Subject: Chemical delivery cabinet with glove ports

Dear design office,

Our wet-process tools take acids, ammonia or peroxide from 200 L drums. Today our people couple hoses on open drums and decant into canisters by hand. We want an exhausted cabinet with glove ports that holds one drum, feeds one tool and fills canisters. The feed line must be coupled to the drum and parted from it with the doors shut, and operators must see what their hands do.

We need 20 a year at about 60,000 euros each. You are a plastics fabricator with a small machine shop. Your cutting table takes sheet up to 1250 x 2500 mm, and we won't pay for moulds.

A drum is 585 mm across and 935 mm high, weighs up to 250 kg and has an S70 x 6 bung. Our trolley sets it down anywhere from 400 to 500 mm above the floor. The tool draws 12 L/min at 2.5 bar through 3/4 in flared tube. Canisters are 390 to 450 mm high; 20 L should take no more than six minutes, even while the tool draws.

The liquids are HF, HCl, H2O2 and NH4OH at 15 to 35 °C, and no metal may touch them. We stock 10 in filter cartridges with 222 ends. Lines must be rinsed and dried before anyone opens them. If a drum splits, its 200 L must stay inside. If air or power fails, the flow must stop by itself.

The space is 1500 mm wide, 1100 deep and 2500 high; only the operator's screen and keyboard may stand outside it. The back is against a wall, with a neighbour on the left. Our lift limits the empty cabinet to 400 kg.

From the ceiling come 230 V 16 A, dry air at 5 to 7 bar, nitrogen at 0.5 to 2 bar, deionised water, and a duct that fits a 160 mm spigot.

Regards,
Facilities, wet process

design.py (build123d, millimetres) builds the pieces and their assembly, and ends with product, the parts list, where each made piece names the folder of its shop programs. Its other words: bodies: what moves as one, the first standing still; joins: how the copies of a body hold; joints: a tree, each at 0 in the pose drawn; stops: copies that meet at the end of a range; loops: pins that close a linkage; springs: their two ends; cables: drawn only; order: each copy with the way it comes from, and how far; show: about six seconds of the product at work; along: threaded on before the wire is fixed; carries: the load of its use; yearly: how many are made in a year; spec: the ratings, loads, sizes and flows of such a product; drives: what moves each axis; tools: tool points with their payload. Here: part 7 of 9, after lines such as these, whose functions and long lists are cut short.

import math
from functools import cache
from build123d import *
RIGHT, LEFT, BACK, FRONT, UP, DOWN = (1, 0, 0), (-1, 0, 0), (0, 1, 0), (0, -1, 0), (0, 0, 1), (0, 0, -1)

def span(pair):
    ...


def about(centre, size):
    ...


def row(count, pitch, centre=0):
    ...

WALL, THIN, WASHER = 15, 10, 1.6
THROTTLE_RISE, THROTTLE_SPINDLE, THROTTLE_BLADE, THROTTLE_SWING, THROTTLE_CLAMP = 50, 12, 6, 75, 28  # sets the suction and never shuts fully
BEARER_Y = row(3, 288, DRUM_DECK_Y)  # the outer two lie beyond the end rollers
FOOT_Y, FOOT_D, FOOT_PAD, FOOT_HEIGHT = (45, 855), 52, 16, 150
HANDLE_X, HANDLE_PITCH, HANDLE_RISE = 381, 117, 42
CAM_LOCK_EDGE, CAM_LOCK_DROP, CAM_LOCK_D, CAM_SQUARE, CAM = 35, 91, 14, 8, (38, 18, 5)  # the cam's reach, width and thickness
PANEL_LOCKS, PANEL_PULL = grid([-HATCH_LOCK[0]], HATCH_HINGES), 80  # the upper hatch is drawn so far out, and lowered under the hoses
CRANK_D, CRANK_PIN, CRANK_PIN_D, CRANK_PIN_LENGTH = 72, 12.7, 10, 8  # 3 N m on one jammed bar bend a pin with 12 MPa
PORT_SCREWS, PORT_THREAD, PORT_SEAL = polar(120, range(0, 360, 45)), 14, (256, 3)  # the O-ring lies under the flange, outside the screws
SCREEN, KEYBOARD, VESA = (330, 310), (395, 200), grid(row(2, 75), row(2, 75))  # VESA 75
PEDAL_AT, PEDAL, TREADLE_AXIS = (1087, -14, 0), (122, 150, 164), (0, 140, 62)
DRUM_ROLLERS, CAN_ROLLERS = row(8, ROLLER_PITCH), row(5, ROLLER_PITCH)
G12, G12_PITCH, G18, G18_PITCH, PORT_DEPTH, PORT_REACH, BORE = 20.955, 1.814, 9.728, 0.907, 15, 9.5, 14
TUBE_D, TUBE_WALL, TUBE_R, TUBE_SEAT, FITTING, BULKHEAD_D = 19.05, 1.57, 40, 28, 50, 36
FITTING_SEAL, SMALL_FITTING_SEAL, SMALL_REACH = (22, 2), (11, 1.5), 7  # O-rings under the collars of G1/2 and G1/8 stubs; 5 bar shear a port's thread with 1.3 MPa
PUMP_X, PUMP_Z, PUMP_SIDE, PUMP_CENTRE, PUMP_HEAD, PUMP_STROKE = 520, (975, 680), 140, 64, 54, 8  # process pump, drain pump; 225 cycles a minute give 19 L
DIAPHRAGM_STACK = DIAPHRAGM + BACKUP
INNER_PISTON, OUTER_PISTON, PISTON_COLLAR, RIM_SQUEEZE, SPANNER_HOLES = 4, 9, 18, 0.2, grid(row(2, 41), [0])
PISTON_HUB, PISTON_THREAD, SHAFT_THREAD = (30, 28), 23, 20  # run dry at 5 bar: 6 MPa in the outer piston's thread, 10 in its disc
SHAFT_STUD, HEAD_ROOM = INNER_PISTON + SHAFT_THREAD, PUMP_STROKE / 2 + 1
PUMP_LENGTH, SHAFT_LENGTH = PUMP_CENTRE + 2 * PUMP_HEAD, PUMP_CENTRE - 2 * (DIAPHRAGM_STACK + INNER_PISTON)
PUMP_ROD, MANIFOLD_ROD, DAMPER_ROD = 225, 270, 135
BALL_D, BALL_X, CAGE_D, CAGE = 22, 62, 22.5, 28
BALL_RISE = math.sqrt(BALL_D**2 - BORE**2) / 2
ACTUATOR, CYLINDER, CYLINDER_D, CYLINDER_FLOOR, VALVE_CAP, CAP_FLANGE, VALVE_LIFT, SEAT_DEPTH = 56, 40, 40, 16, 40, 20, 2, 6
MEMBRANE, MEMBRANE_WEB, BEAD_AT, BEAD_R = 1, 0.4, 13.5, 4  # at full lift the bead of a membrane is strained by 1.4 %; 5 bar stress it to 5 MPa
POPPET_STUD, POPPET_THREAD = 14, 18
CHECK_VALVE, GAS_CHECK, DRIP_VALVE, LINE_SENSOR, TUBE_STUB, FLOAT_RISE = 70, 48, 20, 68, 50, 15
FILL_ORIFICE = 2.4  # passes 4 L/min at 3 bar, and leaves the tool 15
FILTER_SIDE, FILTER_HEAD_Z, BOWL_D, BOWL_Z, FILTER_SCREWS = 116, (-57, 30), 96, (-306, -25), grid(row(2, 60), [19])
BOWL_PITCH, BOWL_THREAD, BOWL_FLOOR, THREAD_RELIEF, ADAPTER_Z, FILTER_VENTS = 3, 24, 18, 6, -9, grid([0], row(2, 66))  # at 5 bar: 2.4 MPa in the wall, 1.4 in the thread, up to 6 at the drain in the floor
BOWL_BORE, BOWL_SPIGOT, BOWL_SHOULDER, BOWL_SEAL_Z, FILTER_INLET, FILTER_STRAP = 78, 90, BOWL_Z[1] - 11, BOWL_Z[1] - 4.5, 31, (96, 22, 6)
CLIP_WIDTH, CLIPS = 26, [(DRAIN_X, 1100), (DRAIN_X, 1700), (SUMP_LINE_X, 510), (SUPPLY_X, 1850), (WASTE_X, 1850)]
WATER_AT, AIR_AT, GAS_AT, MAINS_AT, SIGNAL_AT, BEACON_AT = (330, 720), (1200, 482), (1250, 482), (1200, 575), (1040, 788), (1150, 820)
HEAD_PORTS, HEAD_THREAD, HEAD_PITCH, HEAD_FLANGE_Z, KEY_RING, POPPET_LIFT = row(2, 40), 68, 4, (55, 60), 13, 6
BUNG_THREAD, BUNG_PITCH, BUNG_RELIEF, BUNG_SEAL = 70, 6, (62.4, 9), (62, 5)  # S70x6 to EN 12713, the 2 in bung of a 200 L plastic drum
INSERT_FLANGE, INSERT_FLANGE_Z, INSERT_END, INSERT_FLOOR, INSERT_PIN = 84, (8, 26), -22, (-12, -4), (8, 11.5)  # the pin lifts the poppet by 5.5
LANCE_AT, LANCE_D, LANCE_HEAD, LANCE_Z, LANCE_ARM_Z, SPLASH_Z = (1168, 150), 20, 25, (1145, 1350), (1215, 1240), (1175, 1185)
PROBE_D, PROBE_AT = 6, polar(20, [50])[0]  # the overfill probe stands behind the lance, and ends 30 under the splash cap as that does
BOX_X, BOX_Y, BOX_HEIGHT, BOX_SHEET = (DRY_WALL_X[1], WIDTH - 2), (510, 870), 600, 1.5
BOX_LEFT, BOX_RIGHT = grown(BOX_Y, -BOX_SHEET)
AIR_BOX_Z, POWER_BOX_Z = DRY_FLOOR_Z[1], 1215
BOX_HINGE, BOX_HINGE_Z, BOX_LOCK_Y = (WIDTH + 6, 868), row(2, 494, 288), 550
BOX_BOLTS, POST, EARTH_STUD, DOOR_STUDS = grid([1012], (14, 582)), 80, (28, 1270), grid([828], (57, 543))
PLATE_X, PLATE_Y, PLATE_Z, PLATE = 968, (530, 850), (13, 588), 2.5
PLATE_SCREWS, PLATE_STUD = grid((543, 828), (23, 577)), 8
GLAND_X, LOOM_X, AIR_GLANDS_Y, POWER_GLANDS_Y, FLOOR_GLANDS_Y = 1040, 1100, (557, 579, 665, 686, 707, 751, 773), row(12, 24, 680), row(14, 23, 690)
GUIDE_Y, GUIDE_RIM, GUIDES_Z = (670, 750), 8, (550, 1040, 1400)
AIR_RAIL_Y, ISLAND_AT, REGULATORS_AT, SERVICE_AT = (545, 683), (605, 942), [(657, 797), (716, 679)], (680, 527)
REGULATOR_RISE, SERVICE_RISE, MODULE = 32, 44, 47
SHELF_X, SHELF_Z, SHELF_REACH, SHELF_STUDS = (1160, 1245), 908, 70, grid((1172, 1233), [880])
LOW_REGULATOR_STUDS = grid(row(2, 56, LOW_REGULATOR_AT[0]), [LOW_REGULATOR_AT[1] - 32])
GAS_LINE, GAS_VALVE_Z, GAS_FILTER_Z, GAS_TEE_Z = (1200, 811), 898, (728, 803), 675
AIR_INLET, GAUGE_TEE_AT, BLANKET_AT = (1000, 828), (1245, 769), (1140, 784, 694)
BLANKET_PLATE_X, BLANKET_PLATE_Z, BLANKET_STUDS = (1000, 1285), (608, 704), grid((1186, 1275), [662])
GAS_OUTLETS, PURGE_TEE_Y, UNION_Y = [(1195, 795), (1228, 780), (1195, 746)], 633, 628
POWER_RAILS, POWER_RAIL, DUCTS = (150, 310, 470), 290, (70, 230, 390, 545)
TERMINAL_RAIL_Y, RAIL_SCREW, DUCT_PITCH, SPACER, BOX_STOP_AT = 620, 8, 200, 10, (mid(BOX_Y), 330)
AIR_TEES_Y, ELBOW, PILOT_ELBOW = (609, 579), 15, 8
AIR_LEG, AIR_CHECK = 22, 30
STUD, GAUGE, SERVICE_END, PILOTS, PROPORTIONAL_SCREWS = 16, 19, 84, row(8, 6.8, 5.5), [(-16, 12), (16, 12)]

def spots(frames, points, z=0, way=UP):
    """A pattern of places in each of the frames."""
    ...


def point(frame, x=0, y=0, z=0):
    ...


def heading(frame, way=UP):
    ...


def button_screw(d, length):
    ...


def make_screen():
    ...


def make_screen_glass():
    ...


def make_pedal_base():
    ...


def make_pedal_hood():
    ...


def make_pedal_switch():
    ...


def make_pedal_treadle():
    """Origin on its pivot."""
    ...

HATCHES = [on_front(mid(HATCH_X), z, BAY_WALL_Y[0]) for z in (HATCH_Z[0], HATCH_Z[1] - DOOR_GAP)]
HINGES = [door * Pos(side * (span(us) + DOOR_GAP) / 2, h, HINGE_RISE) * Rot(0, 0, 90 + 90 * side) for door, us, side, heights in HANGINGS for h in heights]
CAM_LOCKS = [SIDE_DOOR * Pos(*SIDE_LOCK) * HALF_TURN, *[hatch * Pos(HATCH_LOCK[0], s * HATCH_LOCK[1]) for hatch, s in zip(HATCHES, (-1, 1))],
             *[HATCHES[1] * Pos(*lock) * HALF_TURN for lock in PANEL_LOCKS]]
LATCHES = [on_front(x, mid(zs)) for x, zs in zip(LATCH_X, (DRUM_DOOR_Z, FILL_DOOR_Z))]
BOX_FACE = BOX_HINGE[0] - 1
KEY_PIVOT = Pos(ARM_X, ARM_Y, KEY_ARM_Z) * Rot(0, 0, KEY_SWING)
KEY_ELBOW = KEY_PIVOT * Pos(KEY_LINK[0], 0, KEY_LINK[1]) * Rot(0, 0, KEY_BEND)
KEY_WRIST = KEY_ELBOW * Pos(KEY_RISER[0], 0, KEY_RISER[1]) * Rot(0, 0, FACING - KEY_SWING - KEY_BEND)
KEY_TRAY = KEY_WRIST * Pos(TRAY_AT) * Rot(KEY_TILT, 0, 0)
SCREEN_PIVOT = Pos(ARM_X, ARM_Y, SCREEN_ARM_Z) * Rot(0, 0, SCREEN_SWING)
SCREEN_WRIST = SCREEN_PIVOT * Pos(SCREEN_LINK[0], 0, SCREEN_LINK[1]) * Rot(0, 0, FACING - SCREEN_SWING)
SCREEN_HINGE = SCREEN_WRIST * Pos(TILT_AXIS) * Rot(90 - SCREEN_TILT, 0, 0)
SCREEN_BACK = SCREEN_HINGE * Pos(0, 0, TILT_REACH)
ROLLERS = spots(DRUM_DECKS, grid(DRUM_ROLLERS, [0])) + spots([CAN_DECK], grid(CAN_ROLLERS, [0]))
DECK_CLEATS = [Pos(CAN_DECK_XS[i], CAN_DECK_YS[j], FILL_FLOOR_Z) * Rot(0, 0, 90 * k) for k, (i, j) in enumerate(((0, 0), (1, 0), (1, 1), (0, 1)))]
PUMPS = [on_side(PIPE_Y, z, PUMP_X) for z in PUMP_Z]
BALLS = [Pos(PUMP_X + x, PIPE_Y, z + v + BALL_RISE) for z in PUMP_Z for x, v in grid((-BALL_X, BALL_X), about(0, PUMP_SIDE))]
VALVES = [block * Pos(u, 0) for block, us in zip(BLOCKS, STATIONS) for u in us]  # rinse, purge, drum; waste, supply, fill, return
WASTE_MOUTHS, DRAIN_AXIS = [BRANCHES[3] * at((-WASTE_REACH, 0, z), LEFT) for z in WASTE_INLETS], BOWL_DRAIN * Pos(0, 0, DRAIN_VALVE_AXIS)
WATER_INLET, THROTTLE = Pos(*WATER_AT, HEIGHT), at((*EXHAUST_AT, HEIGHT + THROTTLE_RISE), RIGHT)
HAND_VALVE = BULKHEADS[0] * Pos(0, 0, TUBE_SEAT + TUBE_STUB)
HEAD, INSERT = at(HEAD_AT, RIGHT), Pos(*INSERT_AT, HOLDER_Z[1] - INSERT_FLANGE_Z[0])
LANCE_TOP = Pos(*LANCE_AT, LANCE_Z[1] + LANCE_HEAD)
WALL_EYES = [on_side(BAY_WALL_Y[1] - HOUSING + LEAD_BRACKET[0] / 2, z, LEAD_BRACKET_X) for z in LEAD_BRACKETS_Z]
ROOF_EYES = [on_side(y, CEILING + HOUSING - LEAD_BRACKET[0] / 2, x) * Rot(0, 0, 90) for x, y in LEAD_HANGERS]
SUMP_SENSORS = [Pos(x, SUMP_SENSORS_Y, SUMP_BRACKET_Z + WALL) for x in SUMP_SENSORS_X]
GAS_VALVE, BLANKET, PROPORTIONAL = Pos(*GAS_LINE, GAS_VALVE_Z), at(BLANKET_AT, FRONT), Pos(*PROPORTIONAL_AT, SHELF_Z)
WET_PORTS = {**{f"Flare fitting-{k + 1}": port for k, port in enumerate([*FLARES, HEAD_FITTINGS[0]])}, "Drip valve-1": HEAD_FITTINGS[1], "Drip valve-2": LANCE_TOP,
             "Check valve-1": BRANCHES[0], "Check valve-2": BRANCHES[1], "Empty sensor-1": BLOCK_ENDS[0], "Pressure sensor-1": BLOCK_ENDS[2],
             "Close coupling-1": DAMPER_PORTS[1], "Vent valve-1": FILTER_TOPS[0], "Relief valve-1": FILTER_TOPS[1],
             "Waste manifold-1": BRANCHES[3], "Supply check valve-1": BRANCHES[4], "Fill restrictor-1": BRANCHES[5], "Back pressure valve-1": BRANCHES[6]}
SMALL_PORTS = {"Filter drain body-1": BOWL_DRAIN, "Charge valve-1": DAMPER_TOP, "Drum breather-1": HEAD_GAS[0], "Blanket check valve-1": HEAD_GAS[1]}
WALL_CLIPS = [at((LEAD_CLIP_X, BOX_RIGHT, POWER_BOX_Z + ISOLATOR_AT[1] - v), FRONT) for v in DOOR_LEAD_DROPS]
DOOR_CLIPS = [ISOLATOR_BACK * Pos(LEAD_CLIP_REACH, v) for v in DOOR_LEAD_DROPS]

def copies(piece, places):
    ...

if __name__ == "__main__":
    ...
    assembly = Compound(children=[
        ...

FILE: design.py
        SCREEN_BACK * make_screen(),  # Screen-1
        SCREEN_BACK * Pos(0, 0, 43) * make_screen_glass(),  # Screen glass-1
        *copies(button_screw(4, 10), spots([KEY_TRAY, SCREEN_BACK], VESA, -4, DOWN)),  # VESA screw
        Pos(PEDAL_AT) * make_pedal_base(),  # Pedal base-1
        Pos(PEDAL_AT) * make_pedal_hood(),  # Pedal hood-1
        Pos(PEDAL_AT) * make_pedal_switch(),  # Pedal switch-1
        Pos(PEDAL_AT) * Pos(TREADLE_AXIS) * make_pedal_treadle(),  # Pedal treadle-1
    ])


# ---- Pieces

def made(material, finish, *names, **more):
    return {name: {"folder": name.lower().replace(" ", "_"), "material": material, "finish": finish, **more} for name in names}


def bought(what, finish, grams, *threads, **more):
    return {"bought": what, "finish": finish, "grams": grams, **({"threads": list(threads)} if threads else {}), **more}


def standard(what, *names, finish="stainless steel", **more):
    return {name: {"bought": what, "finish": finish, **more} for name in names}


def thread(male, d, pitch, start, way, length):
    return {"male": male, "d": d, "pitch": pitch, "from": list(start), "to": [s + w * length for s, w in zip(start, way)]}


def stub(d, pitch, length):
    return thread(True, d, pitch, (0, 0, 0), DOWN, length)


WHITE, IVORY, TINTED, NATURAL, BLACK, GREY, BLUE = "#ececee plastic", "#e9e7df plastic", "clear #0846e6 plastic", "#e4e8ec plastic", "black plastic", "#c9c9c2 plastic", "#1f6fbe plastic"
BOX_PAINT, STAINLESS, PTFE_COAT = "#d9d9d4 paint", "stainless steel", "#2c4a3a paint"
HINGE, BUTTON, STOP = "polymer torque hinge 50 x 56, 2 N m", "illuminated push button 22 mm 24 V", "emergency stop button 22 mm with shroud, 2 NC"
CAM_LOCK = "glass-filled PP quarter-turn lock M22 with T-handle and friction ring"
FILTER_DRAIN = "PFA plug valve G1/8 x 3/8 in flare with clamp nut and non-return valve"
KEY_ARM, SCREEN_ARM = "keyboard arm with friction pivots, wall mount", "monitor arm with friction pivots, wall mount, 10 kg"
FOOT_SWITCH, BEACON, TOUCH_SCREEN = "foot switch with hood, spring return, 24 V", "stack light 40 mm, four colours, 24 V 4 W", "touch screen display 15 in, 24 V 30 W"
AIR_BOX, POWER_BOX = (f"sheet steel enclosure 360 x 600 x 350 with door and lock, cut for {use}" for use in ("pneumatics", "electrics"))
SERVICE_UNIT, ISLAND, REGULATOR = "air service unit with shut-off valve, regulator and pressure switch", "valve island 8 x 3/2, 24 V 3 W", "air regulator valve G1/8, 0.05 to 0.7 MPa"
MAIN_HANDLE, MAIN_BREAKER = "padlockable rotary handle with detents for a main switch, 22 mm", "circuit breaker 230 V B16 with 30 mA residual current trip"
PORT_STUB, GAUGE_STUB, PANEL_THREAD = stub(G12, G12_PITCH, PORT_REACH), stub(G18, G18_PITCH, SMALL_REACH), stub(22, 1.5, 16)
VESA_THREADS = [thread(False, 4, 0.7, (u, v, 0), UP, 8) for u, v in VESA]
BOX_THREADS = [thread(True, 6, 1, (u, v, PLATE_X - PLATE), UP, PLATE + PLATE_STUD) for u, v in PLATE_SCREWS]
DOOR_THREAD = thread(True, 6, 1, (*DOOR_STUDS[0], BOX_FACE - BOX_SHEET), DOWN, STUD)
GAUGES = [("Small", "pressure gauge unit 36, 1 MPa"), ("Main", "pressure gauge unit 42, 1 MPa"), ("Gas", "pressure gauge unit 50 with limit switch, 0.2 MPa")]
LINES = [f"{name} line" for name in ("Supply", "Waste", "Suction", "Feed", "Filter", "Outlet", "Fill", "Return", "Sump", "Drain", "Water")]

PIECES = {
    **made("stainless steel 304", STAINLESS, "Frame runner", "Long cross tube", "Short cross tube", "Astragal core"),
    **made("stainless steel 304", STAINLESS, "Foot pad", threads=[thread(False, 16, 2, (0, 0, 0), UP, FOOT_PAD)]),
    **made("PP V0", WHITE, "Frame cleat", "Sump floor", "Front wall", "Front stile", "Left wall", "Right wall", "Rear wall", "Roof", "Roof cover", "Exhaust collar", "Partition", "Bay wall",
           "Recess side", "Recess cheek", "Recess back", "Fill floor", "Fill ceiling", "Fill wall", "Dry wall", "Dry floor", "Box shelf", "Box post", "Deck bearer", "Drum stop", "Backboard",
           "Drum rail", "Canister rail", "Roller axle", "Tube clip", "Sump bracket", "Lance arm", "Foot plate", "Shelf back", "Shelf top", "Shelf gusset",
           "Blanket wall plate", "Blanket web", "Blanket bracket", "Throttle bearing", "Throttle spindle", "Throttle blade", "Throttle lever", "Tube guide",
           "Well tube", "Well floor", "Lead bracket", "Lance gusset", "Cable tray", "Tray bracket", "Chase cover", "Drum chock", "Chock pocket", "Deck cleat",
           "Box block", "Pedal conduit", "Union bracket", "Insert holder"),
    **made("PVC", TINTED, "Left leaf", "Right leaf", "Fill door", "Side door", "Service hatch", "Service panel", "Vent plate"),
    **made("PVC", WHITE, "Astragal", "Astragal cover"),
    **made("PVC", "#1a3468 plastic", "Vent frame"),
    **made("PVC", "#3a66b4 plastic", "Long lock bar", "Short lock bar", "Bar guide"),
    **made("foam", "#e4e4e4 rubber", "Drum door gasket", "Fill door gasket", "Side door gasket", "Hatch gasket", "Roof gasket", "Meeting gasket"),
    **made("PP", IVORY, "Latch ring", "Latch knob", "Latch crank", "Port ring", "Port clamp ring", "Pump centre block", "Damper dome", "Valve base", "Outlet valve base", "Valve cylinder", "Valve cap"),
    **made("PVDF", WHITE, "Backing plate", "End plate", "Filter strap", "Manifold strap"),
    **made("PEEK", "#b8a888 plastic", "Shaft bush"),
    **made("PVC", "#b9bab2 plastic", "Drum roller", folder="roller"),
    **made("PVC", "#2f62c0 plastic", "Canister roller", folder="roller"),
    **made("UHMW-PE", WHITE, "Roller bush"),
    **made("PTFE", WHITE, "Pump head", "Suction manifold", "Discharge manifold", "Damper body", "Valve block", "Outlet valve block", "Head poppet", "Lance", "Splash cap"),
    **made("PTFE", WHITE, "Pump diaphragm", "Damper membrane", "Valve membrane", flexible=True),
    **made("rubber EPDM", "black rubber", "Backup diaphragm"),
    **made("stainless steel 316", STAINLESS, "Pump shaft", threads=[thread(True, 10, 1.5, (0, 0, s * (SHAFT_LENGTH / 2 + SHAFT_STUD)), (0, 0, -s), SHAFT_THREAD + 1.5) for s in (-1, 1)]),
    **made("stainless steel 316", STAINLESS, "Inner piston"),
    **made("PCTFE", NATURAL, "Outer piston", threads=[thread(False, 10, 1.5, (0, 0, RIM_SQUEEZE - DIAPHRAGM_STACK), UP, SHAFT_THREAD + 2)]),
    **made("PTFE", WHITE, "Filter head", threads=[thread(False, BOWL_D, BOWL_PITCH, (0, 0, FILTER_HEAD_Z[0]), UP, BOWL_SHOULDER - THREAD_RELIEF - FILTER_HEAD_Z[0])]),
    **made("PFA", NATURAL, "Filter bowl", threads=[thread(True, BOWL_D, BOWL_PITCH, (0, 0, BOWL_SHOULDER), DOWN, BOWL_THREAD)]),
    **made("PCTFE", NATURAL, "Valve poppet", threads=[thread(True, 6, 1, (0, 0, MEMBRANE), UP, POPPET_STUD - MEMBRANE)]),
    **made("PVDF", "#c0281e plastic", "Valve piston", threads=[thread(False, 6, 1, (0, 0, MEMBRANE), UP, POPPET_THREAD - MEMBRANE)]),
    **made("stainless steel 304", PTFE_COAT, "Valve spring"),  # coated with PTFE against the fumes
    **made("PFA", NATURAL, *LINES, "Outlet tube", flexible=True),
    **made("PCTFE", NATURAL, "Snap ring"),
    **made("PFA", NATURAL, "Head stem", "Head cap", "Dip tube"),
    **made("PFA", NATURAL, "Drum insert", threads=[thread(True, HEAD_THREAD, HEAD_PITCH, (0, 0, HEAD_FLANGE_Z[0]), DOWN, 18), thread(False, 6, 1, (0, 0, INSERT_FLOOR[0]), UP, span(INSERT_FLOOR)),
                                                   thread(True, BUNG_THREAD, BUNG_PITCH, (0, 0, INSERT_END), UP, INSERT_FLANGE_Z[0] - BUNG_RELIEF[1] - INSERT_END)]),
    **made("PCTFE", NATURAL, "Insert pin", threads=[stub(6, 1, span(INSERT_FLOOR))]),
    **made("PP", IVORY, "Key ring"),
    **made("PTFE", WHITE, "Head nut", threads=[thread(False, HEAD_THREAD, HEAD_PITCH, (0, 0, HEAD_FLANGE_Z[1] - THREAD_RELIEF), DOWN, 15 - THREAD_RELIEF)]),
    **made("PP V0", WHITE, "Parking socket", threads=[thread(True, HEAD_THREAD, HEAD_PITCH, (0, 0, HEAD_FLANGE_Z[0]), DOWN, 18)]),
    **made("galvanised steel DX51D", "zinc steel", "Air plate", "Power plate"),
    **made("stainless steel 316L", STAINLESS, "Gas tube"),
    **made("FR4", "green plastic", "Interface board"),

    **standard("ISO4032 M16", "Foot nut"), **standard("ISO4032 M6", "Stud nut", "Earth nut"), **standard("DIN1587 M5", "Hinge nut"),
    **standard("ISO7089 M8", "Enclosure washer"),
    **standard("ISO10642 M4x16", "Latch screw", "Crank screw"), **standard("ISO10642 M5x16", "Hinge screw"), **standard("ISO10642 M5x20", "Hinge bolt"), **standard("ISO10642 M5x30", "Port screw"),
    **standard("ISO7380 M3x6", "Board screw"), **standard("ISO7380 M4x6", "Rail screw", "Unit screw", "Plate earth screw"),
    **standard("ISO7380 M4x10", "VESA screw"), **standard("ISO7380 M4x12", "Lamp screw"), **standard("ISO7380 M4x16", "Actuator screw", "Regulator screw"), **standard("ISO7380 M4x25", "Switch screw"),
    **standard("ISO7380 M5x10", "Lock cam screw"), **standard("ISO7380 M5x16", "Chase screw"), **standard("ISO7380 M5x20", "Roof screw"), **standard("ISO7380 M6x20", "Handle screw"),
    **standard("ISO4762 M8x40", "Mount screw", finish="blackened steel", material="stainless steel 316"),
    **standard("ISO4762 M8x20", "Enclosure bolt"),
    # The fasteners of the wet room stand in the fumes: they are bought in A4, coated with PTFE
    **{name: entry for what, *names in (
        (f"ROD M8x{PUMP_ROD}", "Pump tie rod"), (f"ROD M8x{DAMPER_ROD}", "Damper rod"), (f"ROD M6x{MANIFOLD_ROD}", "Manifold rod"), ("ISO7040 M8", "Tie nut"), ("ISO7040 M6", "Manifold nut"),
        ("ISO7089 M8", "Tie washer", "Backboard washer", "Filter washer"), ("ISO7089 M6", "Manifold washer", "Valve washer", "Valve base washer"),
        ("ISO10642 M8x30", "Foot plate screw"), ("ISO4762 M5x35", "Air valve screw"), ("ISO4762 M6x55", "Valve base screw"), ("ISO4762 M6x150", "Valve screw"),
        ("ISO4762 M8x30", "Backboard screw"), ("ISO4762 M8x140", "Filter screw")) for name, entry in standard(what, *names, finish=PTFE_COAT, material="stainless steel 316").items()},
    **{name: {"bought": f"ORING {size}", "finish": "black rubber", "material": f"rubber {compound}"} for name, size, compound in (
        ("Port seal", "256x3", "EPDM"), ("Bung seal", "62x5", "EPDM"), ("Knob seal", "52x2", "EPDM"), ("Diaphragm seal", "118x3", "FKM"), ("Hub seal", "36x2", "FKM"),
        ("Air way seal", "8x2", "FKM"), ("Shaft seal", "12x2", "FKM"), ("Stem seal", "12x2", "FKM"), ("Piston seal", "36x2", "FKM"), ("Rim seal", "40x1.5", "FFKM"),
        ("Manifold seal", "32x3", "FFKM"), ("Bowl seal", "85x3", "FFKM"), ("Nose seal", "22x2", "FFKM"), ("Barrel seal", "42x2", "FFKM"),
        ("Fitting seal", "22x2", "FFKM"), ("Small fitting seal", "11x1.5", "FFKM"))},

    "Levelling foot": bought("levelling foot M16, stainless, 10 kN", STAINLESS, 380, thread(True, 16, 2, (0, 0, FOOT_HEIGHT), DOWN, 125)),
    "Hinge frame leaf": bought(HINGE, BLACK, 22), "Hinge door leaf": bought(HINGE, BLACK, 16),
    "Hinge cover": bought("screw cover for polymer hinge", BLACK, 1),
    "Handle": bought("bridge handle 117, glass-filled PP", BLACK, 45, *[thread(False, 6, 1, (0, v, 0), UP, 14) for v in row(2, HANDLE_PITCH)]),
    "Cam lock case": bought(CAM_LOCK, BLACK, 7, stub(22, 1.5, WALL - 0.1)), "Cam lock spindle": bought(CAM_LOCK, BLACK, 6, thread(False, 5, 0.8, (0, 0, 0.2 - WALL - CAM[2]), UP, 12)),
    "Lock cam": bought("stainless cam 38 for a square of 8", "blackened steel", 27, material="stainless steel 316"),
    "Switch actuator": bought("coded actuator for safety switch", "#d9a520 plastic", 25),
    "Door tag": bought("coded disc tag 12 x 3, epoxy coated", BLACK, 1),
    "Door switch": bought("non-contact safety switch 24 V", GREY, 60),
    "Left glove": bought("butyl glove 800 long for a 220 port, left", "black rubber", 260, material="rubber", flexible=True),
    "Right glove": bought("butyl glove 800 long for a 220 port, right", "black rubber", 260, material="rubber", flexible=True),
    "Cuff ring": bought("EPDM cuff ring for a 220 glove port, cord 5, bore 190 before it is stretched on", "black rubber", 14, material="rubber EPDM"),
    "Button body": bought(BUTTON, BLACK, 35, PANEL_THREAD),
    **{name: bought(BUTTON, f"{colour} plastic", 3) for name, colour in (
        ("Off button", "#8c1850"), ("On button", "#12a040"), ("Reset button", "#1638a8"), ("Service lamp", "#14262e"), ("Fault lamp", "#fa7c8c"), ("Ready lamp", "#0c3428"))},
    "Buzzer": bought("panel buzzer 22 mm 24 V", BLACK, 25, PANEL_THREAD),
    "Emergency stop shroud": bought(STOP, "#ecc81e plastic", 70, PANEL_THREAD), "Emergency stop button": bought(STOP, "#e01810 plastic", 20),
    **{name: bought("panel nut M22 x 1.5", BLACK, 3, thread(False, 22, 1.5, (0, 0, 0), UP, 6)) for name in ("Button nut", "Blanket nut", "Cam lock nut")},
    "Exhaust display": bought("exhaust pressure display 48 x 48, 24 V 2 W", BLACK, 120), "Display window": bought("exhaust pressure display 48 x 48, 24 V 2 W", "#d83040 plastic", 2),
    "Beacon base": bought(BEACON, BLACK, 80, stub(20, 1.5, WALL)),
    **{f"{colour} tier": bought(BEACON, f"{colour.lower()} plastic", 30) for colour in ("Green", "Blue", "Yellow", "Red")},
    **{name: bought(KEY_ARM, "black paint", grams) for name, grams in (("Keyboard mount", 450), ("Keyboard link", 600), ("Keyboard riser", 900), ("Keyboard tray", 350))},
    **{name: bought(SCREEN_ARM, "black paint", grams) for name, grams in (("Screen mount", 330), ("Screen link", 1300), ("Screen knuckle", 140), ("Screen bracket", 180))},
    "Keyboard": bought("sealed keyboard with trackball, USB", IVORY, 1100, *VESA_THREADS), "Trackball": bought("sealed keyboard with trackball, USB", BLACK, 20),
    "Screen": bought(TOUCH_SCREEN, "#18191b paint", 3400, *VESA_THREADS), "Screen glass": bought(TOUCH_SCREEN, "#a6d2fa plastic", 150),
    "Pedal base": bought(FOOT_SWITCH, BLACK, 450), "Pedal hood": bought(FOOT_SWITCH, "#f0c400 paint", 500),
    "Pedal switch": bought(FOOT_SWITCH, "#6c6e70 paint", 350), "Pedal treadle": bought(FOOT_SWITCH, BLACK, 110),

    "Bush ring": bought("retaining ring DIN 471 20 x 1.2, stainless", STAINLESS, 1.3, material="stainless spring steel 301", flexible=True),
    "Check ball": bought("PTFE ball 22", WHITE, 12, material="PTFE"),
    "Pump air valve": bought("self-reversing 5/2 air spool valve with silencer", GREY, 150),
    "Disc spring stack": bought("four nickel alloy 718 disc spring washers in series, each 18 x 6.2 x 0.8", "nickel", 6, material="nickel alloy 625"),
    "Valve disc stack": bought("six nickel alloy 718 disc spring washers in series, each 12.5 x 6.2 x 0.7", "nickel", 3.2, material="nickel alloy 625"),
    "Charge valve": bought("gas charging valve G1/8 with cap and gauge, 10 bar", BLACK, 40, GAUGE_STUB),
    "Filter cartridge": bought("PTFE filter cartridge 10 in, 0.1 um, 222 adapter", WHITE, 450, material="PTFE"),
    "Filter drain body": bought(FILTER_DRAIN, NATURAL, 40, GAUGE_STUB, material="PFA"), "Filter drain plug": bought(FILTER_DRAIN, BLUE, 12, material="PTFE"),
    "Pilot elbow": bought("push-in elbow M5 for 4 mm tube", BLACK, 4, stub(5, 0.8, 3.5)),
    "Air elbow": bought("push-in elbow G1/8 for 8 mm tube", BLACK, 14, stub(G18, G18_PITCH, 6.8)),
    "Small air elbow": bought("push-in elbow G1/8 for 6 mm tube", BLACK, 13, stub(G18, G18_PITCH, 6.8)), "Reducing tee": bought("push-in reducing tee for 8, 8 and 6 mm tube", BLACK, 9),
    "Air tee": bought("push-in tee for 8 mm tube", BLACK, 9), "Air union": bought("push-in union for 8 mm tube", BLACK, 6),
    "Union elbow": bought("push-in union elbow for 6 mm tube", BLACK, 5),
    "Stud tee": bought("push-in branch tee G1/8 for 8 mm tube", BLACK, 16, thread(True, G18, G18_PITCH, (1.4 * ELBOW, 0, 0), RIGHT, 7)),
    "Air connector": bought("push-in connector G1/8 for 8 mm tube", "nickel", 12, GAUGE_STUB),
    "Check valve": bought("PFA check valve G1/2 x 3/8 in flare with clamp nut", NATURAL, 80, PORT_STUB, material="PFA"),
    "Relief valve": bought("PFA relief valve G1/2 x 3/8 in flare with clamp nut, opens at 5 bar", NATURAL, 85, PORT_STUB, material="PFA"),
    "Vent valve": bought("PFA automatic degassing valve G1/2 x 3/8 in flare with clamp nut", NATURAL, 80, PORT_STUB, material="PFA"),
    "Drip valve": bought("PFA check valve 3/4 in flare with clamp nut x G1/2, opens at 0.2 bar", NATURAL, 90, PORT_STUB, material="PFA"),
    "Supply check valve": bought("PFA check valve 3/4 in flare with clamp nut x G1/2, opens at 0.05 bar", NATURAL, 90, PORT_STUB, material="PFA"),
    "Back pressure valve": bought("PFA back-pressure valve 3/4 in flare with clamp nut x G1/2, set to 3 bar", NATURAL, 125, PORT_STUB, material="PFA"),
    "Fill restrictor": bought(f"PFA orifice fitting 3/4 in flare with clamp nut x G1/2, orifice {FILL_ORIFICE}", NATURAL, 65, PORT_STUB, material="PFA"),
    "Waste manifold": bought("PFA branch fitting 3/4 in flare x G1/2, with three 3/8 in flare branches and clamp nuts", NATURAL, 190, PORT_STUB, material="PFA"),
    "Water regulator": bought("PFA pressure reducing valve 3/8 in, tube stub x flare with clamp nut, set to 1 bar", NATURAL, 140, material="PFA"),
    "Overfill probe": bought("optical level probe 6 x 230, PFA, 24 V", NATURAL, 16, thread(True, PROBE_D, 1, (0, 0, SPLASH_Z[0] - LANCE_Z[0]), UP, span(SPLASH_Z)), material="PFA"),
    "Blanket check valve": bought("PFA check valve 3/8 in flare with clamp nut x G1/8, opens at 5 mbar", NATURAL, 24, GAUGE_STUB, material="PFA"),
    "Drum breather": bought("PFA pressure and vacuum relief valve G1/8, opens at +70 and -20 mbar", NATURAL, 20, GAUGE_STUB, material="PFA"),
    "Close coupling": bought("PFA space-saver adapter G1/2 x 3/4 in flared stub", NATURAL, 30, PORT_STUB, material="PFA"),
    "Empty sensor": bought("capacitive liquid sensor G1/2, PTFE, 24 V", GREY, 110, PORT_STUB, material="PTFE"),
    "Pressure sensor": bought("pressure transmitter G1/2, PTFE, 0 to 6 bar, 24 V", GREY, 130, PORT_STUB, material="PTFE"),
    "Flare fitting": bought("PFA flare fitting G1/2 x 3/4 in with clamp nut", NATURAL, 60, PORT_STUB, material="PFA"),
    "Bulkhead union": bought("PFA flare bulkhead union 3/4 in with clamp nuts", NATURAL, 140, stub(BULKHEAD_D, 2, WALL), material="PFA"),
    "Hand valve body": bought("PFA plug valve 3/4 in", NATURAL, 210, material="PFA"), "Hand valve plug": bought("PFA plug valve 3/4 in", WHITE, 50, material="PTFE"),
    "Float switch": bought("PP float switch 24 V", IVORY, 50, stub(BULKHEAD_D, 2, WALL)), "Float": bought("PP float switch 24 V", IVORY, 9),
    "Leak sensor": bought("optical leak probe M18, PFA, 24 V", NATURAL, 90, stub(18, 1, 20)),
    **{name: bought("diffuse light sensor M18, 24 V", GREY, 40, stub(18, 1, 20)) for name in ("Drum sensor", "Canister sensor")},
    "Exhaust sensor": bought("differential pressure sensor M18, 0 to 500 Pa, 24 V", WHITE, 40, stub(18, 1, 20)),
    "Lamp": bought("sealed LED lamp 24 V 8 W", WHITE, 300),
    "Poppet spring": bought("PCTFE compression spring 20 x 46 free, wire 3, 0.2 N/mm", NATURAL, 5, material="PCTFE"),
    "Thumb screw": bought("PVDF thumb screw M6 x 20", IVORY, 7, stub(6, 1, 20)), "Throttle screw": bought("stainless thumb screw M6 x 20, DIN 464", STAINLESS, 30, stub(6, 1, 20)),

    "Air enclosure": bought(AIR_BOX, BOX_PAINT, 10600, *BOX_THREADS, *[thread(False, 12, 1.5, (y, BOX_HEIGHT, GLAND_X), FRONT, 4) for y in AIR_GLANDS_Y],
                            *[thread(False, 20, 1.5, (y, BOX_HEIGHT, x), FRONT, 4) for x, y in (GAS_LINE, AIR_INLET)],
                            *[thread(False, 16, 1.5, (BOX_Y[0], z - AIR_BOX_Z, x), RIGHT, 4) for x, z in GAS_OUTLETS],
                            *[thread(True, 6, 1, (BOX_LEFT, z - AIR_BOX_Z, x), RIGHT, STUD) for x, z in SHELF_STUDS + LOW_REGULATOR_STUDS],
                            *[thread(True, 6, 1, (BOX_RIGHT, z - AIR_BOX_Z, x), LEFT, STUD) for x, z in BLANKET_STUDS], material="steel DC01"),
    "Power enclosure": bought(POWER_BOX, BOX_PAINT, 11000, *BOX_THREADS, thread(False, 20, 1.5, (MAINS_AT[1], BOX_HEIGHT, MAINS_AT[0]), FRONT, 4),
                              *[thread(False, 12, 1.5, (y, z, GLAND_X), way, 4) for ys, z, way in ((FLOOR_GLANDS_Y, 0, BACK), (POWER_GLANDS_Y, BOX_HEIGHT, FRONT)) for y in ys], material="steel DC01"),
    "Air enclosure door": bought(AIR_BOX, BOX_PAINT, 2800, DOOR_THREAD), "Power enclosure door": bought(POWER_BOX, BOX_PAINT, 2800, DOOR_THREAD),
    "Air enclosure lock": bought(AIR_BOX, BLACK, 50), "Power enclosure lock": bought(POWER_BOX, BLACK, 50),
    "Plate nut": bought("serrated flange nut M6, DIN 6923", "zinc steel", 3, thread(False, 6, 1, (0, 0, 0), UP, 6)),
    "Short rail": bought(f"top hat rail 35 x 7.5, {span(AIR_RAIL_Y)} long", "zinc steel", 48), "Long rail": bought(f"top hat rail 35 x 7.5, {POWER_RAIL} long", "zinc steel", 100),
    "Signal socket": bought("M12 panel socket 8 pole 30 V 2 A, thread M16 x 1.5", BLACK, 14, stub(16, 1.5, 10)),
    "Earth stud": bought("flanged earth weld stud M6 x 16, copper-plated", "copper", 5, stub(6, 1, STUD), material="cold-heading steel C10C"),
    "Earth lug": bought("ring terminal M6 for 2.5 mm2", BLUE, 1.5, material="copper"), "Earth washer": bought("serrated lock washer M6", "zinc steel", 0.4, material="spring steel"),
    "Plate earth lug": bought("ring terminal M4 for 2.5 mm2", BLUE, 1.2, material="copper"), "Plate earth washer": bought("serrated lock washer M4", "zinc steel", 0.2, material="spring steel"),
    "Wiring duct": bought("slotted wiring duct 25 x 40", "grey plastic", 70),
    "Isolator": bought("main isolator switch 2 pole 230 V 25 A for door mounting, with terminal covers", GREY, 130, thread(False, 22, 1.5, (0, 0, 0), UP, 16)),
    "Isolator collar": bought(MAIN_HANDLE, "#ecc81e plastic", 45, PANEL_THREAD), "Isolator lever": bought(MAIN_HANDLE, "#d02828 plastic", 25),
    "Mains terminal block": bought("covered mains terminals L, N and PE, 230 V, 4 mm2", "grey plastic", 60),
    "Circuit breaker": bought(MAIN_BREAKER, GREY, 215), "Circuit breaker lever": bought(MAIN_BREAKER, BLACK, 5),
    "Contactor": bought("safety contactor, coil 24 V", GREY, 300), "Power supply": bought("power supply 230 V to 24 V 240 W", "aluminium", 900),
    "Fuse unit": bought("electronic fuse unit 24 V, four channels of 1 to 4 A", GREY, 120),
    "Controller": bought("PLC 24 V 12 W, 36 inputs, 24 outputs, 4 analogue", "dark grey plastic", 750), "Safety relay": bought("two-channel safety relay 24 V", "yellow plastic", 190),
    "Terminal row": bought("row of 10 three-level sensor terminals 24 V and 2 earth terminals", "grey plastic", 260),
    "Board spacer": bought("hexagon spacer M3 x 10, male and female", "brass", 2, stub(3, 0.5, 6), thread(False, 3, 0.5, (0, 0, SPACER), DOWN, 7)),
    **{name: bought(f"{plastic} cable gland M12 x 1.5", GREY, 5, stub(12, 1.5, 8)) for name, plastic in (("Enclosure gland", "polyamide"), ("Wall gland", "PVDF"))},
    "Tube gland": bought("PVDF cable gland M16 x 1.5", GREY, 8, stub(16, 1.5, 8)),
    "Mains gland": bought("polyamide cable gland M20 x 1.5", GREY, 12, stub(20, 1.5, 8)),

    "Valve island": bought(ISLAND, GREY, 380), "Pilot solenoid": bought(ISLAND, BLUE, 10),
    "Pump regulator": bought(REGULATOR, "#8d9094 paint", 170, *[thread(False, G18, G18_PITCH, (s * 27, 0, REGULATOR_RISE), (-s, 0, 0), 8) for s in (-1, 1)],
                             thread(False, G18, G18_PITCH, (0, -3, 2 * REGULATOR_RISE - 12), DOWN, 8)),
    "Regulator knob": bought(REGULATOR, BLUE, 12),
    "Air service unit": bought(SERVICE_UNIT, "#9a9da0 paint", 750, *[thread(False, G18, G18_PITCH, (s * SERVICE_END, 0, SERVICE_RISE), (-s, 0, 0), 8) for s in (-1, 1)],
                               thread(False, G18, G18_PITCH, (0, -4, SERVICE_RISE + 28), DOWN, 8)),
    "Air pressure switch": bought(SERVICE_UNIT, BLACK, 200), "Service knob": bought(SERVICE_UNIT, BLUE, 30), "Shut off knob": bought(SERVICE_UNIT, BLUE, 25),
    **{f"{size} gauge": bought(what, STAINLESS, 60, GAUGE_STUB) for size, what in GAUGES},
    **{f"{size} dial": bought(what, "white plastic", 3) for size, what in GAUGES},
    **{f"{size} needle": bought(what, finish, 0.1) for (size, what), finish in zip(GAUGES, (BLUE, BLUE, "#d02828 plastic"))},
    "Gas pointer": bought(GAUGES[2][1], BLACK, 0.1),
    "Dump valve": bought("3/2 safety dump solenoid valve 24 V 2 W", BLACK, 160), "Air distributor": bought("three flow control valves on a holder", "#9a9da0 plastic", 70),
    "Proportional regulator": bought("electro-pneumatic regulator 0 to 1 bar, 24 V 3 W", "#dcdcd8 plastic", 350, *[thread(False, 4, 0.7, (u, v, 0), UP, 10) for u, v in PROPORTIONAL_SCREWS]),
    "Purge regulator": bought("nitrogen regulator 0.5 to 2 bar with bracket, set to 0.7 bar", "#d6d4c8 plastic", 210),
    "Edge trim": bought("rubber edge trim for 1.5 sheet", "black rubber", 30, material="rubber EPDM"),
    "Lead clip": bought("self-adhesive stand-off cable clamp for 7 mm, PA6", NATURAL, 5, material="PA6"),
    "Gas bulkhead": bought("316L bulkhead union for 1/2 in tube", STAINLESS, 110, stub(20, 1.5, 36), material="stainless steel 316L"),
    "Reducing bulkhead": bought("316L reducing bulkhead union, 1/2 in to 8 mm tube", STAINLESS, 110, stub(20, 1.5, 36), material="stainless steel 316L"),
    "Gas valve": bought("316L ball valve for 1/2 in tube, with reducer", STAINLESS, 450, thread(True, 10, 1, (0, 0, GAS_FILTER_Z[1] - GAS_VALVE_Z), UP, 16), material="stainless steel 316L"),
    "Gas valve handle": bought("316L ball valve for 1/2 in tube, with reducer", BLACK, 35),
    "Gas filter": bought("316L in-line gas filter 0.003 um", STAINLESS, 220, thread(False, 10, 1, (0, 0, span(GAS_FILTER_Z)), UP, 16), thread(True, 10, 1, (0, 0, -34), UP, 14), material="stainless steel 316L"),
    "Gas cross": bought("316L union cross with elbow for 10 mm tube", STAINLESS, 140, thread(True, 10, 1, (GAUGE_TEE_AT[0] - GAS_LINE[0], -25, 0), FRONT, 11),
                        thread(False, 10, 1, (0, 0, GAS_FILTER_Z[0] - GAS_TEE_Z - 34), UP, 14), material="stainless steel 316L"),
    "Gauge guard": bought("PFA gauge guard", NATURAL, 50, thread(False, 10, 1, (0, 17, 0), FRONT, 11), thread(False, G18, G18_PITCH, (0, 0, -47), LEFT, 8)),
    "Blanket regulator": bought("nitrogen blanket regulator 5 to 50 mbar with gauge", STAINLESS, 380, thread(True, 22, 1.5, (0, 0, 0), UP, 16), thread(True, 10, 1, (0, 0, 16), UP, 4)),
    "Blanket knob": bought("regulator knob M10 x 1", BLACK, 10, thread(False, 10, 1, (0, 0, 0), UP, 4)),
    "Gas outlet": bought("PFA bulkhead for 3/8 in tube with clamp nut", NATURAL, 12, stub(16, 1.5, 20)),
    "Purge diffuser": bought("porous PE gas diffuser with orifice 0.3, bulkhead M16 with push-in for 3/8 in tube", NATURAL, 10, stub(16, 1.5, WALL)),
    "Water inlet": bought("PFA bulkhead union 3/8 in with clamp nuts", NATURAL, 16, stub(16, 1.5, WALL), material="PFA"),
    "Purge tee": bought("PFA tee 3/8 in with clamp nuts and non-return valve", NATURAL, 32, thread(False, G18, G18_PITCH, (0, -AIR_LEG, 0), BACK, SMALL_REACH + 2)),
    "Air check valve": bought("PFA non-return valve G1/8 for 6 mm tube, with clamp nut", NATURAL, 12, GAUGE_STUB, material="PFA"), "Gas union": bought("PFA union 3/8 in with clamp nuts", NATURAL, 18),
}


# ---- Bodies, joins and joints

def each(piece, count, group=0):
    """Copies of a piece that go by groups of so many: those of one group."""
    return [f"{piece}-{group * count + k + 1}" for k in range(count)]


def one(*pieces, k=0):
    return [f"{piece}-{k + 1}" for piece in pieces]


def some(piece, *numbers):
    return [f"{piece}-{n}" for n in numbers]


def seals(*fittings):
    """The O-rings under these fittings."""
    return [f"{seal}-{k + 1}" for seal, ports in (("Fitting seal", WET_PORTS), ("Small fitting seal", SMALL_PORTS)) for k, fitting in enumerate(ports) if fitting in fittings]


def joined(how, copy, *others):
    return [[copy, other, how] for other in others]

def joint(name, kind, on, place, way, limits=None, **more):
    return {"name": name, "type": kind, "on": on, "moves": name, "at": point(place), "axis": heading(place, way), **({"range": list(limits)} if limits else {}), **more}


DOORS = ["left leaf", "right leaf", "fill door", "side door", "lower hatch", "upper hatch"]
DOOR_HINGES = [range(0, 3), range(3, 6), range(6, 9), range(9, 12), range(12, 14)]
LOCKS = {**{f"{door} lock": door for door in DOORS[3:]}, **{f"upper hatch {end} lock": "upper hatch" for end in ("bottom", "top")}}
HATCH_LOCKS = list(LOCKS)[1:]
VALVE_NAMES = [f"{use} valve" for use in ("rinse", "purge", "drum", "waste", "supply", "fill", "return")]
VALVE_BLOCKS = one("Valve block", "Outlet valve block")
ON_HEAD = ["Flare fitting-11", *one("Drip valve", "Drum breather", "Blanket check valve")]
PUMP_NAMES, LATCH_NAMES, BOX_NAMES = ["process pump", "drain pump"], ["drum latch", "fill latch"], ["Air enclosure", "Power enclosure"]
ROLLER_COPIES = each("Drum roller", 2 * len(DRUM_ROLLERS)) + each("Canister roller", len(CAN_ROLLERS))
RAIL_PAIRS = [each("Drum rail", 2, k // len(DRUM_ROLLERS)) if k < 2 * len(DRUM_ROLLERS) else each("Canister rail", 2) for k in range(len(ROLLERS))]
LOCK_BARS = [(f"{latch} {end} bar", f"{bar}-{n + 1}", k, n) for k, (latch, bar) in enumerate(zip(LATCH_NAMES, ("Long lock bar", "Short lock bar"))) for n, end in enumerate(("upper", "lower"))]
LINE_ENDS = [("Supply check valve-1", "Bulkhead union-4"), ("Waste manifold-1", "Bulkhead union-6"), ("Bulkhead union-1", "Flare fitting-10"), ("Flare fitting-8", "Flare fitting-1"),
             ("Flare fitting-5", "Flare fitting-6"), ("Flare fitting-7", "Flare fitting-9"), ("Fill restrictor-1", "Bulkhead union-3"), ("Back pressure valve-1", "Bulkhead union-2"),
             ("Flare fitting-3",), ("Flare fitting-4", "Bulkhead union-5"), ("Water regulator-1", "Check valve-1")]
EYES = each("Lead bracket", len(WALL_EYES + ROOF_EYES))
EYES_ON = {"Bay wall-1": EYES[:len(WALL_EYES)], "Roof-1": EYES[len(WALL_EYES):]}
BEARERS = each("Deck bearer", len(BEARER_Y))
BAY_OPEN = {"drum latch": 90, "right leaf": 100, "left leaf": 100}
NUT_OFF = 900


def hung(door):
    return [c for k in DOOR_HINGES[door] for c in (*one("Hinge door leaf", "Hinge cover", k=k), *each("Hinge bolt", 2, k), *each("Hinge nut", 2, k))]


def door_fittings(k):
    return one("Vent frame", "Vent plate", "Switch actuator", k=k) + each("Actuator screw", 2, k)


def port_parts(k):
    return one("Port ring", "Port seal", "Port clamp ring", k=k) + each("Port screw", len(PORT_SCREWS), k) + each("Cuff ring", 2, k)


def latch_case(k):
    return one("Latch ring", k=k) + each("Latch screw", 3, k) + each("Bar guide", 4, k)


BODIES = {
    "frame": [],
    "left leaf": [*one("Left leaf", "Drum door gasket", "Astragal", "Astragal core", "Astragal cover", "Meeting gasket", "Handle", "Left glove"), *each("Handle screw", 2), *door_fittings(0), *port_parts(0), *hung(0)],
    "right leaf": [*one("Right leaf", "Right glove"), "Drum door gasket-2", *door_fittings(1), *port_parts(1), *latch_case(0), *hung(1)],
    "fill door": [*one("Fill door", "Fill door gasket"), *door_fittings(2), *latch_case(1), *hung(2)],
    "side door": [*one("Side door", "Side door gasket", "Door tag", "Cam lock case", "Cam lock nut"), *hung(3)],
    "lower hatch": [*one("Service hatch", "Hatch gasket"), *one("Handle", "Cam lock case", "Cam lock nut", k=1), *each("Handle screw", 2, 1), *hung(4)],
    "upper hatch": ["Service panel-1", "Hatch gasket-2", *each("Handle", 2, 1), *each("Handle screw", 4, 1), *some("Cam lock case", 3, 4, 5), *some("Cam lock nut", 3, 4, 5)],
    **{name: one("Cam lock spindle", "Lock cam", "Lock cam screw", k=k) for k, name in enumerate(LOCKS)},
    **{name: one("Latch knob", "Knob seal", "Latch crank", k=k) + each("Crank screw", 2, k) for k, name in enumerate(LATCH_NAMES)},
    **{name: [bar] for name, bar, _, _ in LOCK_BARS},
    **{name: one("Pump shaft", "Shaft seal", k=k) + each("Inner piston", 2, k) + each("Hub seal", 2, k) + each("Outer piston", 2, k) for k, name in enumerate(PUMP_NAMES)},
    **{f"ball {k + 1}": one("Check ball", k=k) for k in range(len(BALLS))},
    **{name: one("Valve piston", "Valve poppet", "Stem seal", "Piston seal", k=k) for k, name in enumerate(VALVE_NAMES)},
    **{f"roller {k + 1}": [roller, *each("Roller bush", 2, k)] for k, roller in enumerate(ROLLER_COPIES)},
    "drum head": [*one("Head stem", "Head cap", "Key ring", "Nose seal", "Poppet spring", "Snap ring"), *each("Barrel seal", 2), *ON_HEAD, *seals(*ON_HEAD)],
    "head nut": ["Head nut-1"], "head poppet": ["Head poppet-1"], "hand valve": ["Hand valve plug-1"], "filter drain": ["Filter drain plug-1"], "gas valve": ["Gas valve handle-1"], "float": ["Float-1"],
    "lance": ["Lance-1", "Splash cap-1", "Overfill probe-1", "Drip valve-2", *seals("Drip valve-2")], "pedal": ["Pedal treadle-1"], "exhaust throttle": one("Throttle spindle", "Throttle blade", "Throttle lever"),
    "keyboard swing": ["Keyboard link-1"], "keyboard elbow": ["Keyboard riser-1"], "keyboard pan": one("Keyboard tray", "Keyboard", "Trackball") + each("VESA screw", 4),
    "screen swing": ["Screen link-1"], "screen pan": ["Screen knuckle-1"], "screen tilt": one("Screen bracket", "Screen", "Screen glass") + each("VESA screw", 4, 1),
    "air enclosure door": ["Air enclosure door-1", *one("Earth washer", "Earth lug", "Earth nut", k=3)],
    "power enclosure door": ["Power enclosure door-1", *one("Earth washer", "Earth lug", "Earth nut", k=4), "Emergency stop shroud-2", "Button nut-9", *one("Isolator", "Isolator collar"), *each("Lead clip", len(DOOR_CLIPS), 1)],
    "air enclosure lock": ["Air enclosure lock-1"], "power enclosure lock": ["Power enclosure lock-1"],
    "front stop": ["Emergency stop button-1"], "side stop": ["Emergency stop button-2"], "isolator": ["Isolator lever-1"], "circuit breaker": ["Circuit breaker lever-1"],
}

JOINS = [
    # TIG welds of the frame
    *[j for tube in each("Long cross tube", 4) for j in joined("weld", tube, *some("Frame runner", 1, 2))],
    *[j for tube in each("Short cross tube", 2) for j in joined("weld", tube, *some("Frame runner", 2, 3))],
    *[[foot_pad, f"Frame runner-{k // 2 + 1}", "weld"] for k, foot_pad in enumerate(each("Foot pad", 6))],
    # Stud welds
    *joined("weld", "Air enclosure-1", *some("Earth stud", 1, 3)), ["Power enclosure-1", "Earth stud-2", "weld"],
    # Hot-gas welds, PP rod
    *joined("weld", "Sump floor-1", *one("Front wall", "Front stile", "Left wall", "Right wall", "Partition", "Bay wall", "Recess side", "Recess back"), *each("Rear wall", 2), *BEARERS,
            *each("Frame cleat", 4, 1)),
    *joined("weld", "Roof-1", *one("Front wall", "Front stile", "Left wall", "Right wall", "Partition", "Bay wall", "Fill wall", "Dry wall", "Exhaust collar"), *each("Rear wall", 2)),
    *joined("weld", "Left wall-1", *one("Front stile", "Rear wall", "Bay wall", "Parking socket", "Insert holder"), *BEARERS, *each("Frame cleat", 2)),
    *joined("weld", "Right wall-1", *one("Front wall", "Recess back", "Fill floor", "Fill ceiling", "Fill wall", "Dry floor", "Box shelf"), "Rear wall-2", *each("Frame cleat", 2, 1)),
    *joined("weld", "Front wall-1", *one("Front stile", "Partition", "Recess side", "Recess cheek", "Fill floor", "Fill ceiling")),
    *joined("weld", "Rear wall-1", "Rear wall-2", "Backboard-1"), *joined("weld", "Well tube-1", *one("Sump floor", "Well floor")),
    *joined("weld", "Rear wall-2", *one("Backboard", "Dry wall", "Dry floor", "Sump bracket")),
    *joined("weld", "Partition-1", *one("Bay wall", "Fill floor", "Fill ceiling", "Fill wall", "Union bracket"), *BEARERS),
    *joined("weld", "Fill wall-1", *one("Fill floor", "Fill ceiling", "Dry wall", "Dry floor", "Lance arm", "Lance gusset")), *joined("weld", "Lance arm-1", "Lance gusset-1"),
    *joined("weld", "Dry wall-1", *one("Dry floor", "Box shelf", "Box post", "Box block"), *each("Tube guide", len(GUIDES_Z))), ["Box post-1", "Box shelf-1", "weld"], ["Box block-1", "Dry floor-1", "weld"],
    *joined("weld", "Recess back-1", *one("Recess side", "Recess cheek")), *joined("weld", "Backboard-1", *each("Tube clip", len(CLIPS))),
    *joined("weld", "Fill floor-1", *one("Recess side", "Recess cheek", "Recess back")), *joined("weld", "Pedal conduit-1", *one("Recess back", "Fill wall")),
    *joined("weld", "Bay wall-1", "Drum stop-1"), *[j for wall, eyes in EYES_ON.items() for j in joined("weld", wall, *eyes)],
    *joined("weld", "Deck bearer-1", "Chock pocket-1"), *joined("weld", "Fill floor-1", *each("Deck cleat", len(DECK_CLEATS))),
    *[j for bracket in each("Tray bracket", 2) for j in joined("weld", bracket, *one("Right wall", "Cable tray"))],
    *[j for k, rails in enumerate(RAIL_PAIRS) for j in joined("weld", f"Roller axle-{k + 1}", *rails)],
    *joined("weld", "Shelf back-1", *one("Shelf top", "Shelf gusset")), *joined("weld", "Shelf top-1", "Shelf gusset-1"), *joined("weld", "Blanket web-1", *one("Blanket wall plate", "Blanket bracket")),
    *joined("weld", "Exhaust collar-1", *each("Throttle bearing", 2)), *joined("weld", *one("Throttle spindle", "Throttle blade", "Throttle lever")),
    ["Head cap-1", "Head stem-1", "weld"],  # fused on a stepped hot plate
    ["Dip tube-1", "Drum insert-1", "weld"],  # socket fusion
    # Solvent cement on PVC; door gaskets are self-adhesive
    *[j for k, door in enumerate(one("Left leaf", "Right leaf", "Fill door")) for j in joined("glue", f"Vent frame-{k + 1}", door, f"Vent plate-{k + 1}")],
    *joined("glue", "Right leaf-1", *each("Bar guide", 4)), *joined("glue", "Fill door-1", *each("Bar guide", 4, 1)), *joined("glue", "Astragal-1", *one("Left leaf", "Astragal cover", "Meeting gasket")),
    ["Astragal core-1", "Astragal cover-1", "glue"], ["Bung seal-1", "Drum insert-1", "press"],  # the seal is stretched onto the neck
    *[[gasket, door, "glue"] for gasket, door in zip([*each("Drum door gasket", 2), *one("Fill door gasket", "Side door gasket"), *each("Hatch gasket", 2)],
                                                    one("Left leaf", "Right leaf", "Fill door", "Side door", "Service hatch", "Service panel"))],
    ["Door tag-1", "Side door-1", "glue"], *joined("glue", "Power enclosure-1", *each("Lead clip", len(WALL_CLIPS))), *joined("glue", "Power enclosure door-1", *each("Lead clip", len(DOOR_CLIPS), 1)),
    ["Roof gasket-1", "Roof cover-1", "press"],  # its groove is 0.2 narrower
    *[j for k, hand in enumerate(one("Left glove", "Right glove")) for j in joined("press", hand, f"Port ring-{k + 1}", *each("Cuff ring", 2, k))],
    *[[f"Hinge cover-{n * len(HINGES) + k + 1}", f"Hinge {leaf} leaf-{k + 1}", "press"] for n, leaf in enumerate(("door", "frame")) for k in range(len(HINGES))],
    *[[bush, roller, "press"] for k, roller in enumerate(ROLLER_COPIES) for bush in each("Roller bush", 2, k)],
    *[[*one(*pair, k=k), how] for k in range(len(PUMPS)) for *pair, how in (("Shaft bush", "Pump centre block", "press"), ("Bush ring", "Shaft bush", "snap"))],
    ["Key ring-1", "Head stem-1", "snap"], ["Snap ring-1", "Head stem-1", "snap"], ["Splash cap-1", "Lance-1", "snap"],
    *[j for line, ends in zip(one(*LINES), LINE_ENDS) for j in joined("clamp", line, *ends)], ["Hand valve body-1", "Bulkhead union-1", "clamp"], ["Close coupling-1", "Flare fitting-2", "clamp"],
    ["Water regulator-1", "Water inlet-1", "clamp"],
    *[j for k, fitting in enumerate(one("Purge tee", "Purge tee", "Gas union")) for j in joined("clamp", *one("Outlet tube", "Gas outlet", k=k), fitting)],
    *joined("crimp", "Gas tube-1", *one("Gas bulkhead", "Gas valve")),
    ["Valve island-1", "Short rail-1", "snap"], ["Terminal row-1", "Short rail-2", "snap"], ["Exhaust display-1", "Front wall-1", "snap"], ["Edge trim-1", "Air enclosure-1", "snap"],
    *[[unit, "Long rail-1", "snap"] for unit in ("Controller-1", *each("Safety relay", 2))],
    *[[unit, "Long rail-2", "snap"] for unit in (*one("Mains terminal block", "Circuit breaker", "Power supply", "Fuse unit"), *each("Contactor", 2))],
]

DOOR_SWINGS = [(170, {"drum latch": 90, "right leaf": 100}), (165, {"drum latch": 90}), (155, {"fill latch": 90}),
               (100, {"side door lock": 90, "screen swing": -40, "keyboard swing": -40}), (85, {**BAY_OPEN, "lower hatch lock": 90})]
JOINTS = [
    *[joint(name, "slide", "frame", pump, UP, about(0, PUMP_STROKE)) for name, pump in zip(PUMP_NAMES, PUMPS)],
    *[joint(name, "slide", "frame", valve, UP, (0, VALVE_LIFT)) for name, valve in zip(VALVE_NAMES, VALVES)],
    *[joint(f"ball {k + 1}", "slide", "frame", ball, UP, (0, round(CAGE - BALL_RISE - BALL_D / 2, 2)), holds_by="load") for k, ball in enumerate(BALLS)],
    *[joint(name, "hinge", "frame", HINGES[ks[0]], FRONT, (0, swing), after=after, holds_by=one("Hinge frame leaf", "Hinge door leaf", k=ks[0]))
      for name, ks, (swing, after) in zip(DOORS, DOOR_HINGES, DOOR_SWINGS)],
    joint("upper hatch", "slide", "frame", HATCHES[1], UP, (0, PANEL_PULL), after={**BAY_OPEN, **dict.fromkeys(HATCH_LOCKS[1:], 90)}, comes_out=True),
    *[joint(name, "hinge", DOORS[1 + k], LATCHES[k], DOWN, (0, 90), holds_by=one("Knob seal", "Latch ring", k=k)) for k, name in enumerate(LATCH_NAMES)],
    *[joint(name, "hinge", LOCKS[name], CAM_LOCKS[k], DOWN, (0, 90), holds_by=one("Cam lock case", "Cam lock spindle", k=k)) for k, name in enumerate(LOCKS)],
    *[joint(name, "slide", DOORS[1 + k], LATCHES[k], (FRONT, BACK)[n], (0, 2 * CRANK_PIN)) for name, _, k, n in LOCK_BARS],
    *[joint(f"roller {k + 1}", "hinge", "frame", roller, DOWN) for k, roller in enumerate(ROLLERS)],
    joint("head nut", "screw", "frame", HEAD, UP, (0, NUT_OFF), pitch=HEAD_PITCH, comes_out=True),
    joint("drum head", "hinge", "head nut", HEAD * Pos(0, 0, HEAD_FLANGE_Z[1] + 10), UP),
    joint("head poppet", "slide", "drum head", HEAD, UP, (0, POPPET_LIFT)),
    joint("hand valve", "hinge", "frame", HAND_VALVE, FRONT, (0, 90), holds_by=one("Hand valve body", "Hand valve plug")),
    joint("filter drain", "hinge", "frame", DRAIN_AXIS, FRONT, (0, 90), holds_by=one("Filter drain body", "Filter drain plug")),
    joint("gas valve", "hinge", "frame", GAS_VALVE, BACK, (0, 90), holds_by=one("Gas valve", "Gas valve handle")),
    joint("float", "slide", "frame", SUMP_SENSORS[0], UP, (0, FLOAT_RISE), holds_by="load"),
    joint("lance", "slide", "frame", LANCE_TOP, UP, (LANCE_ARM_Z[1] - LANCE_Z[1], LANCE_ARM_Z[0] - SPLASH_Z[1]), holds_by=one("Thumb screw", "Lance")),
    joint("exhaust throttle", "hinge", "frame", THROTTLE, UP, (0, THROTTLE_SWING), holds_by=one("Throttle screw", "Throttle lever")),
    joint("pedal", "hinge", "frame", Pos(PEDAL_AT) * Pos(TREADLE_AXIS), RIGHT, (0, 11.8), holds_by=one("Pedal base", "Pedal treadle")),  # the switch's own spring lifts it again
    joint("keyboard swing", "hinge", "frame", KEY_PIVOT, UP, (-80, 45), holds_by=one("Keyboard mount", "Keyboard link")),
    joint("keyboard elbow", "hinge", "keyboard swing", KEY_ELBOW, UP, (-90, 90), holds_by=one("Keyboard link", "Keyboard riser")),
    joint("keyboard pan", "hinge", "keyboard elbow", KEY_WRIST, UP, holds_by=one("Keyboard riser", "Keyboard tray")),
    joint("screen swing", "hinge", "frame", SCREEN_PIVOT, UP, (-80, 60), holds_by=one("Screen mount", "Screen link")),
    joint("screen pan", "hinge", "screen swing", SCREEN_WRIST, UP, (0, 120), holds_by=one("Screen link", "Screen knuckle")),
    joint("screen tilt", "hinge", "screen pan", SCREEN_HINGE, RIGHT, (-10, 5), holds_by=one("Screen knuckle", "Screen bracket")),
    *[joint(f"{box.lower()} door", "hinge", "frame", Pos(*BOX_HINGE, z + BOX_HEIGHT / 2), UP, (0, 130), after={f"{box.lower()} lock": 90}) for box, z in zip(BOX_NAMES, (AIR_BOX_Z, POWER_BOX_Z))],
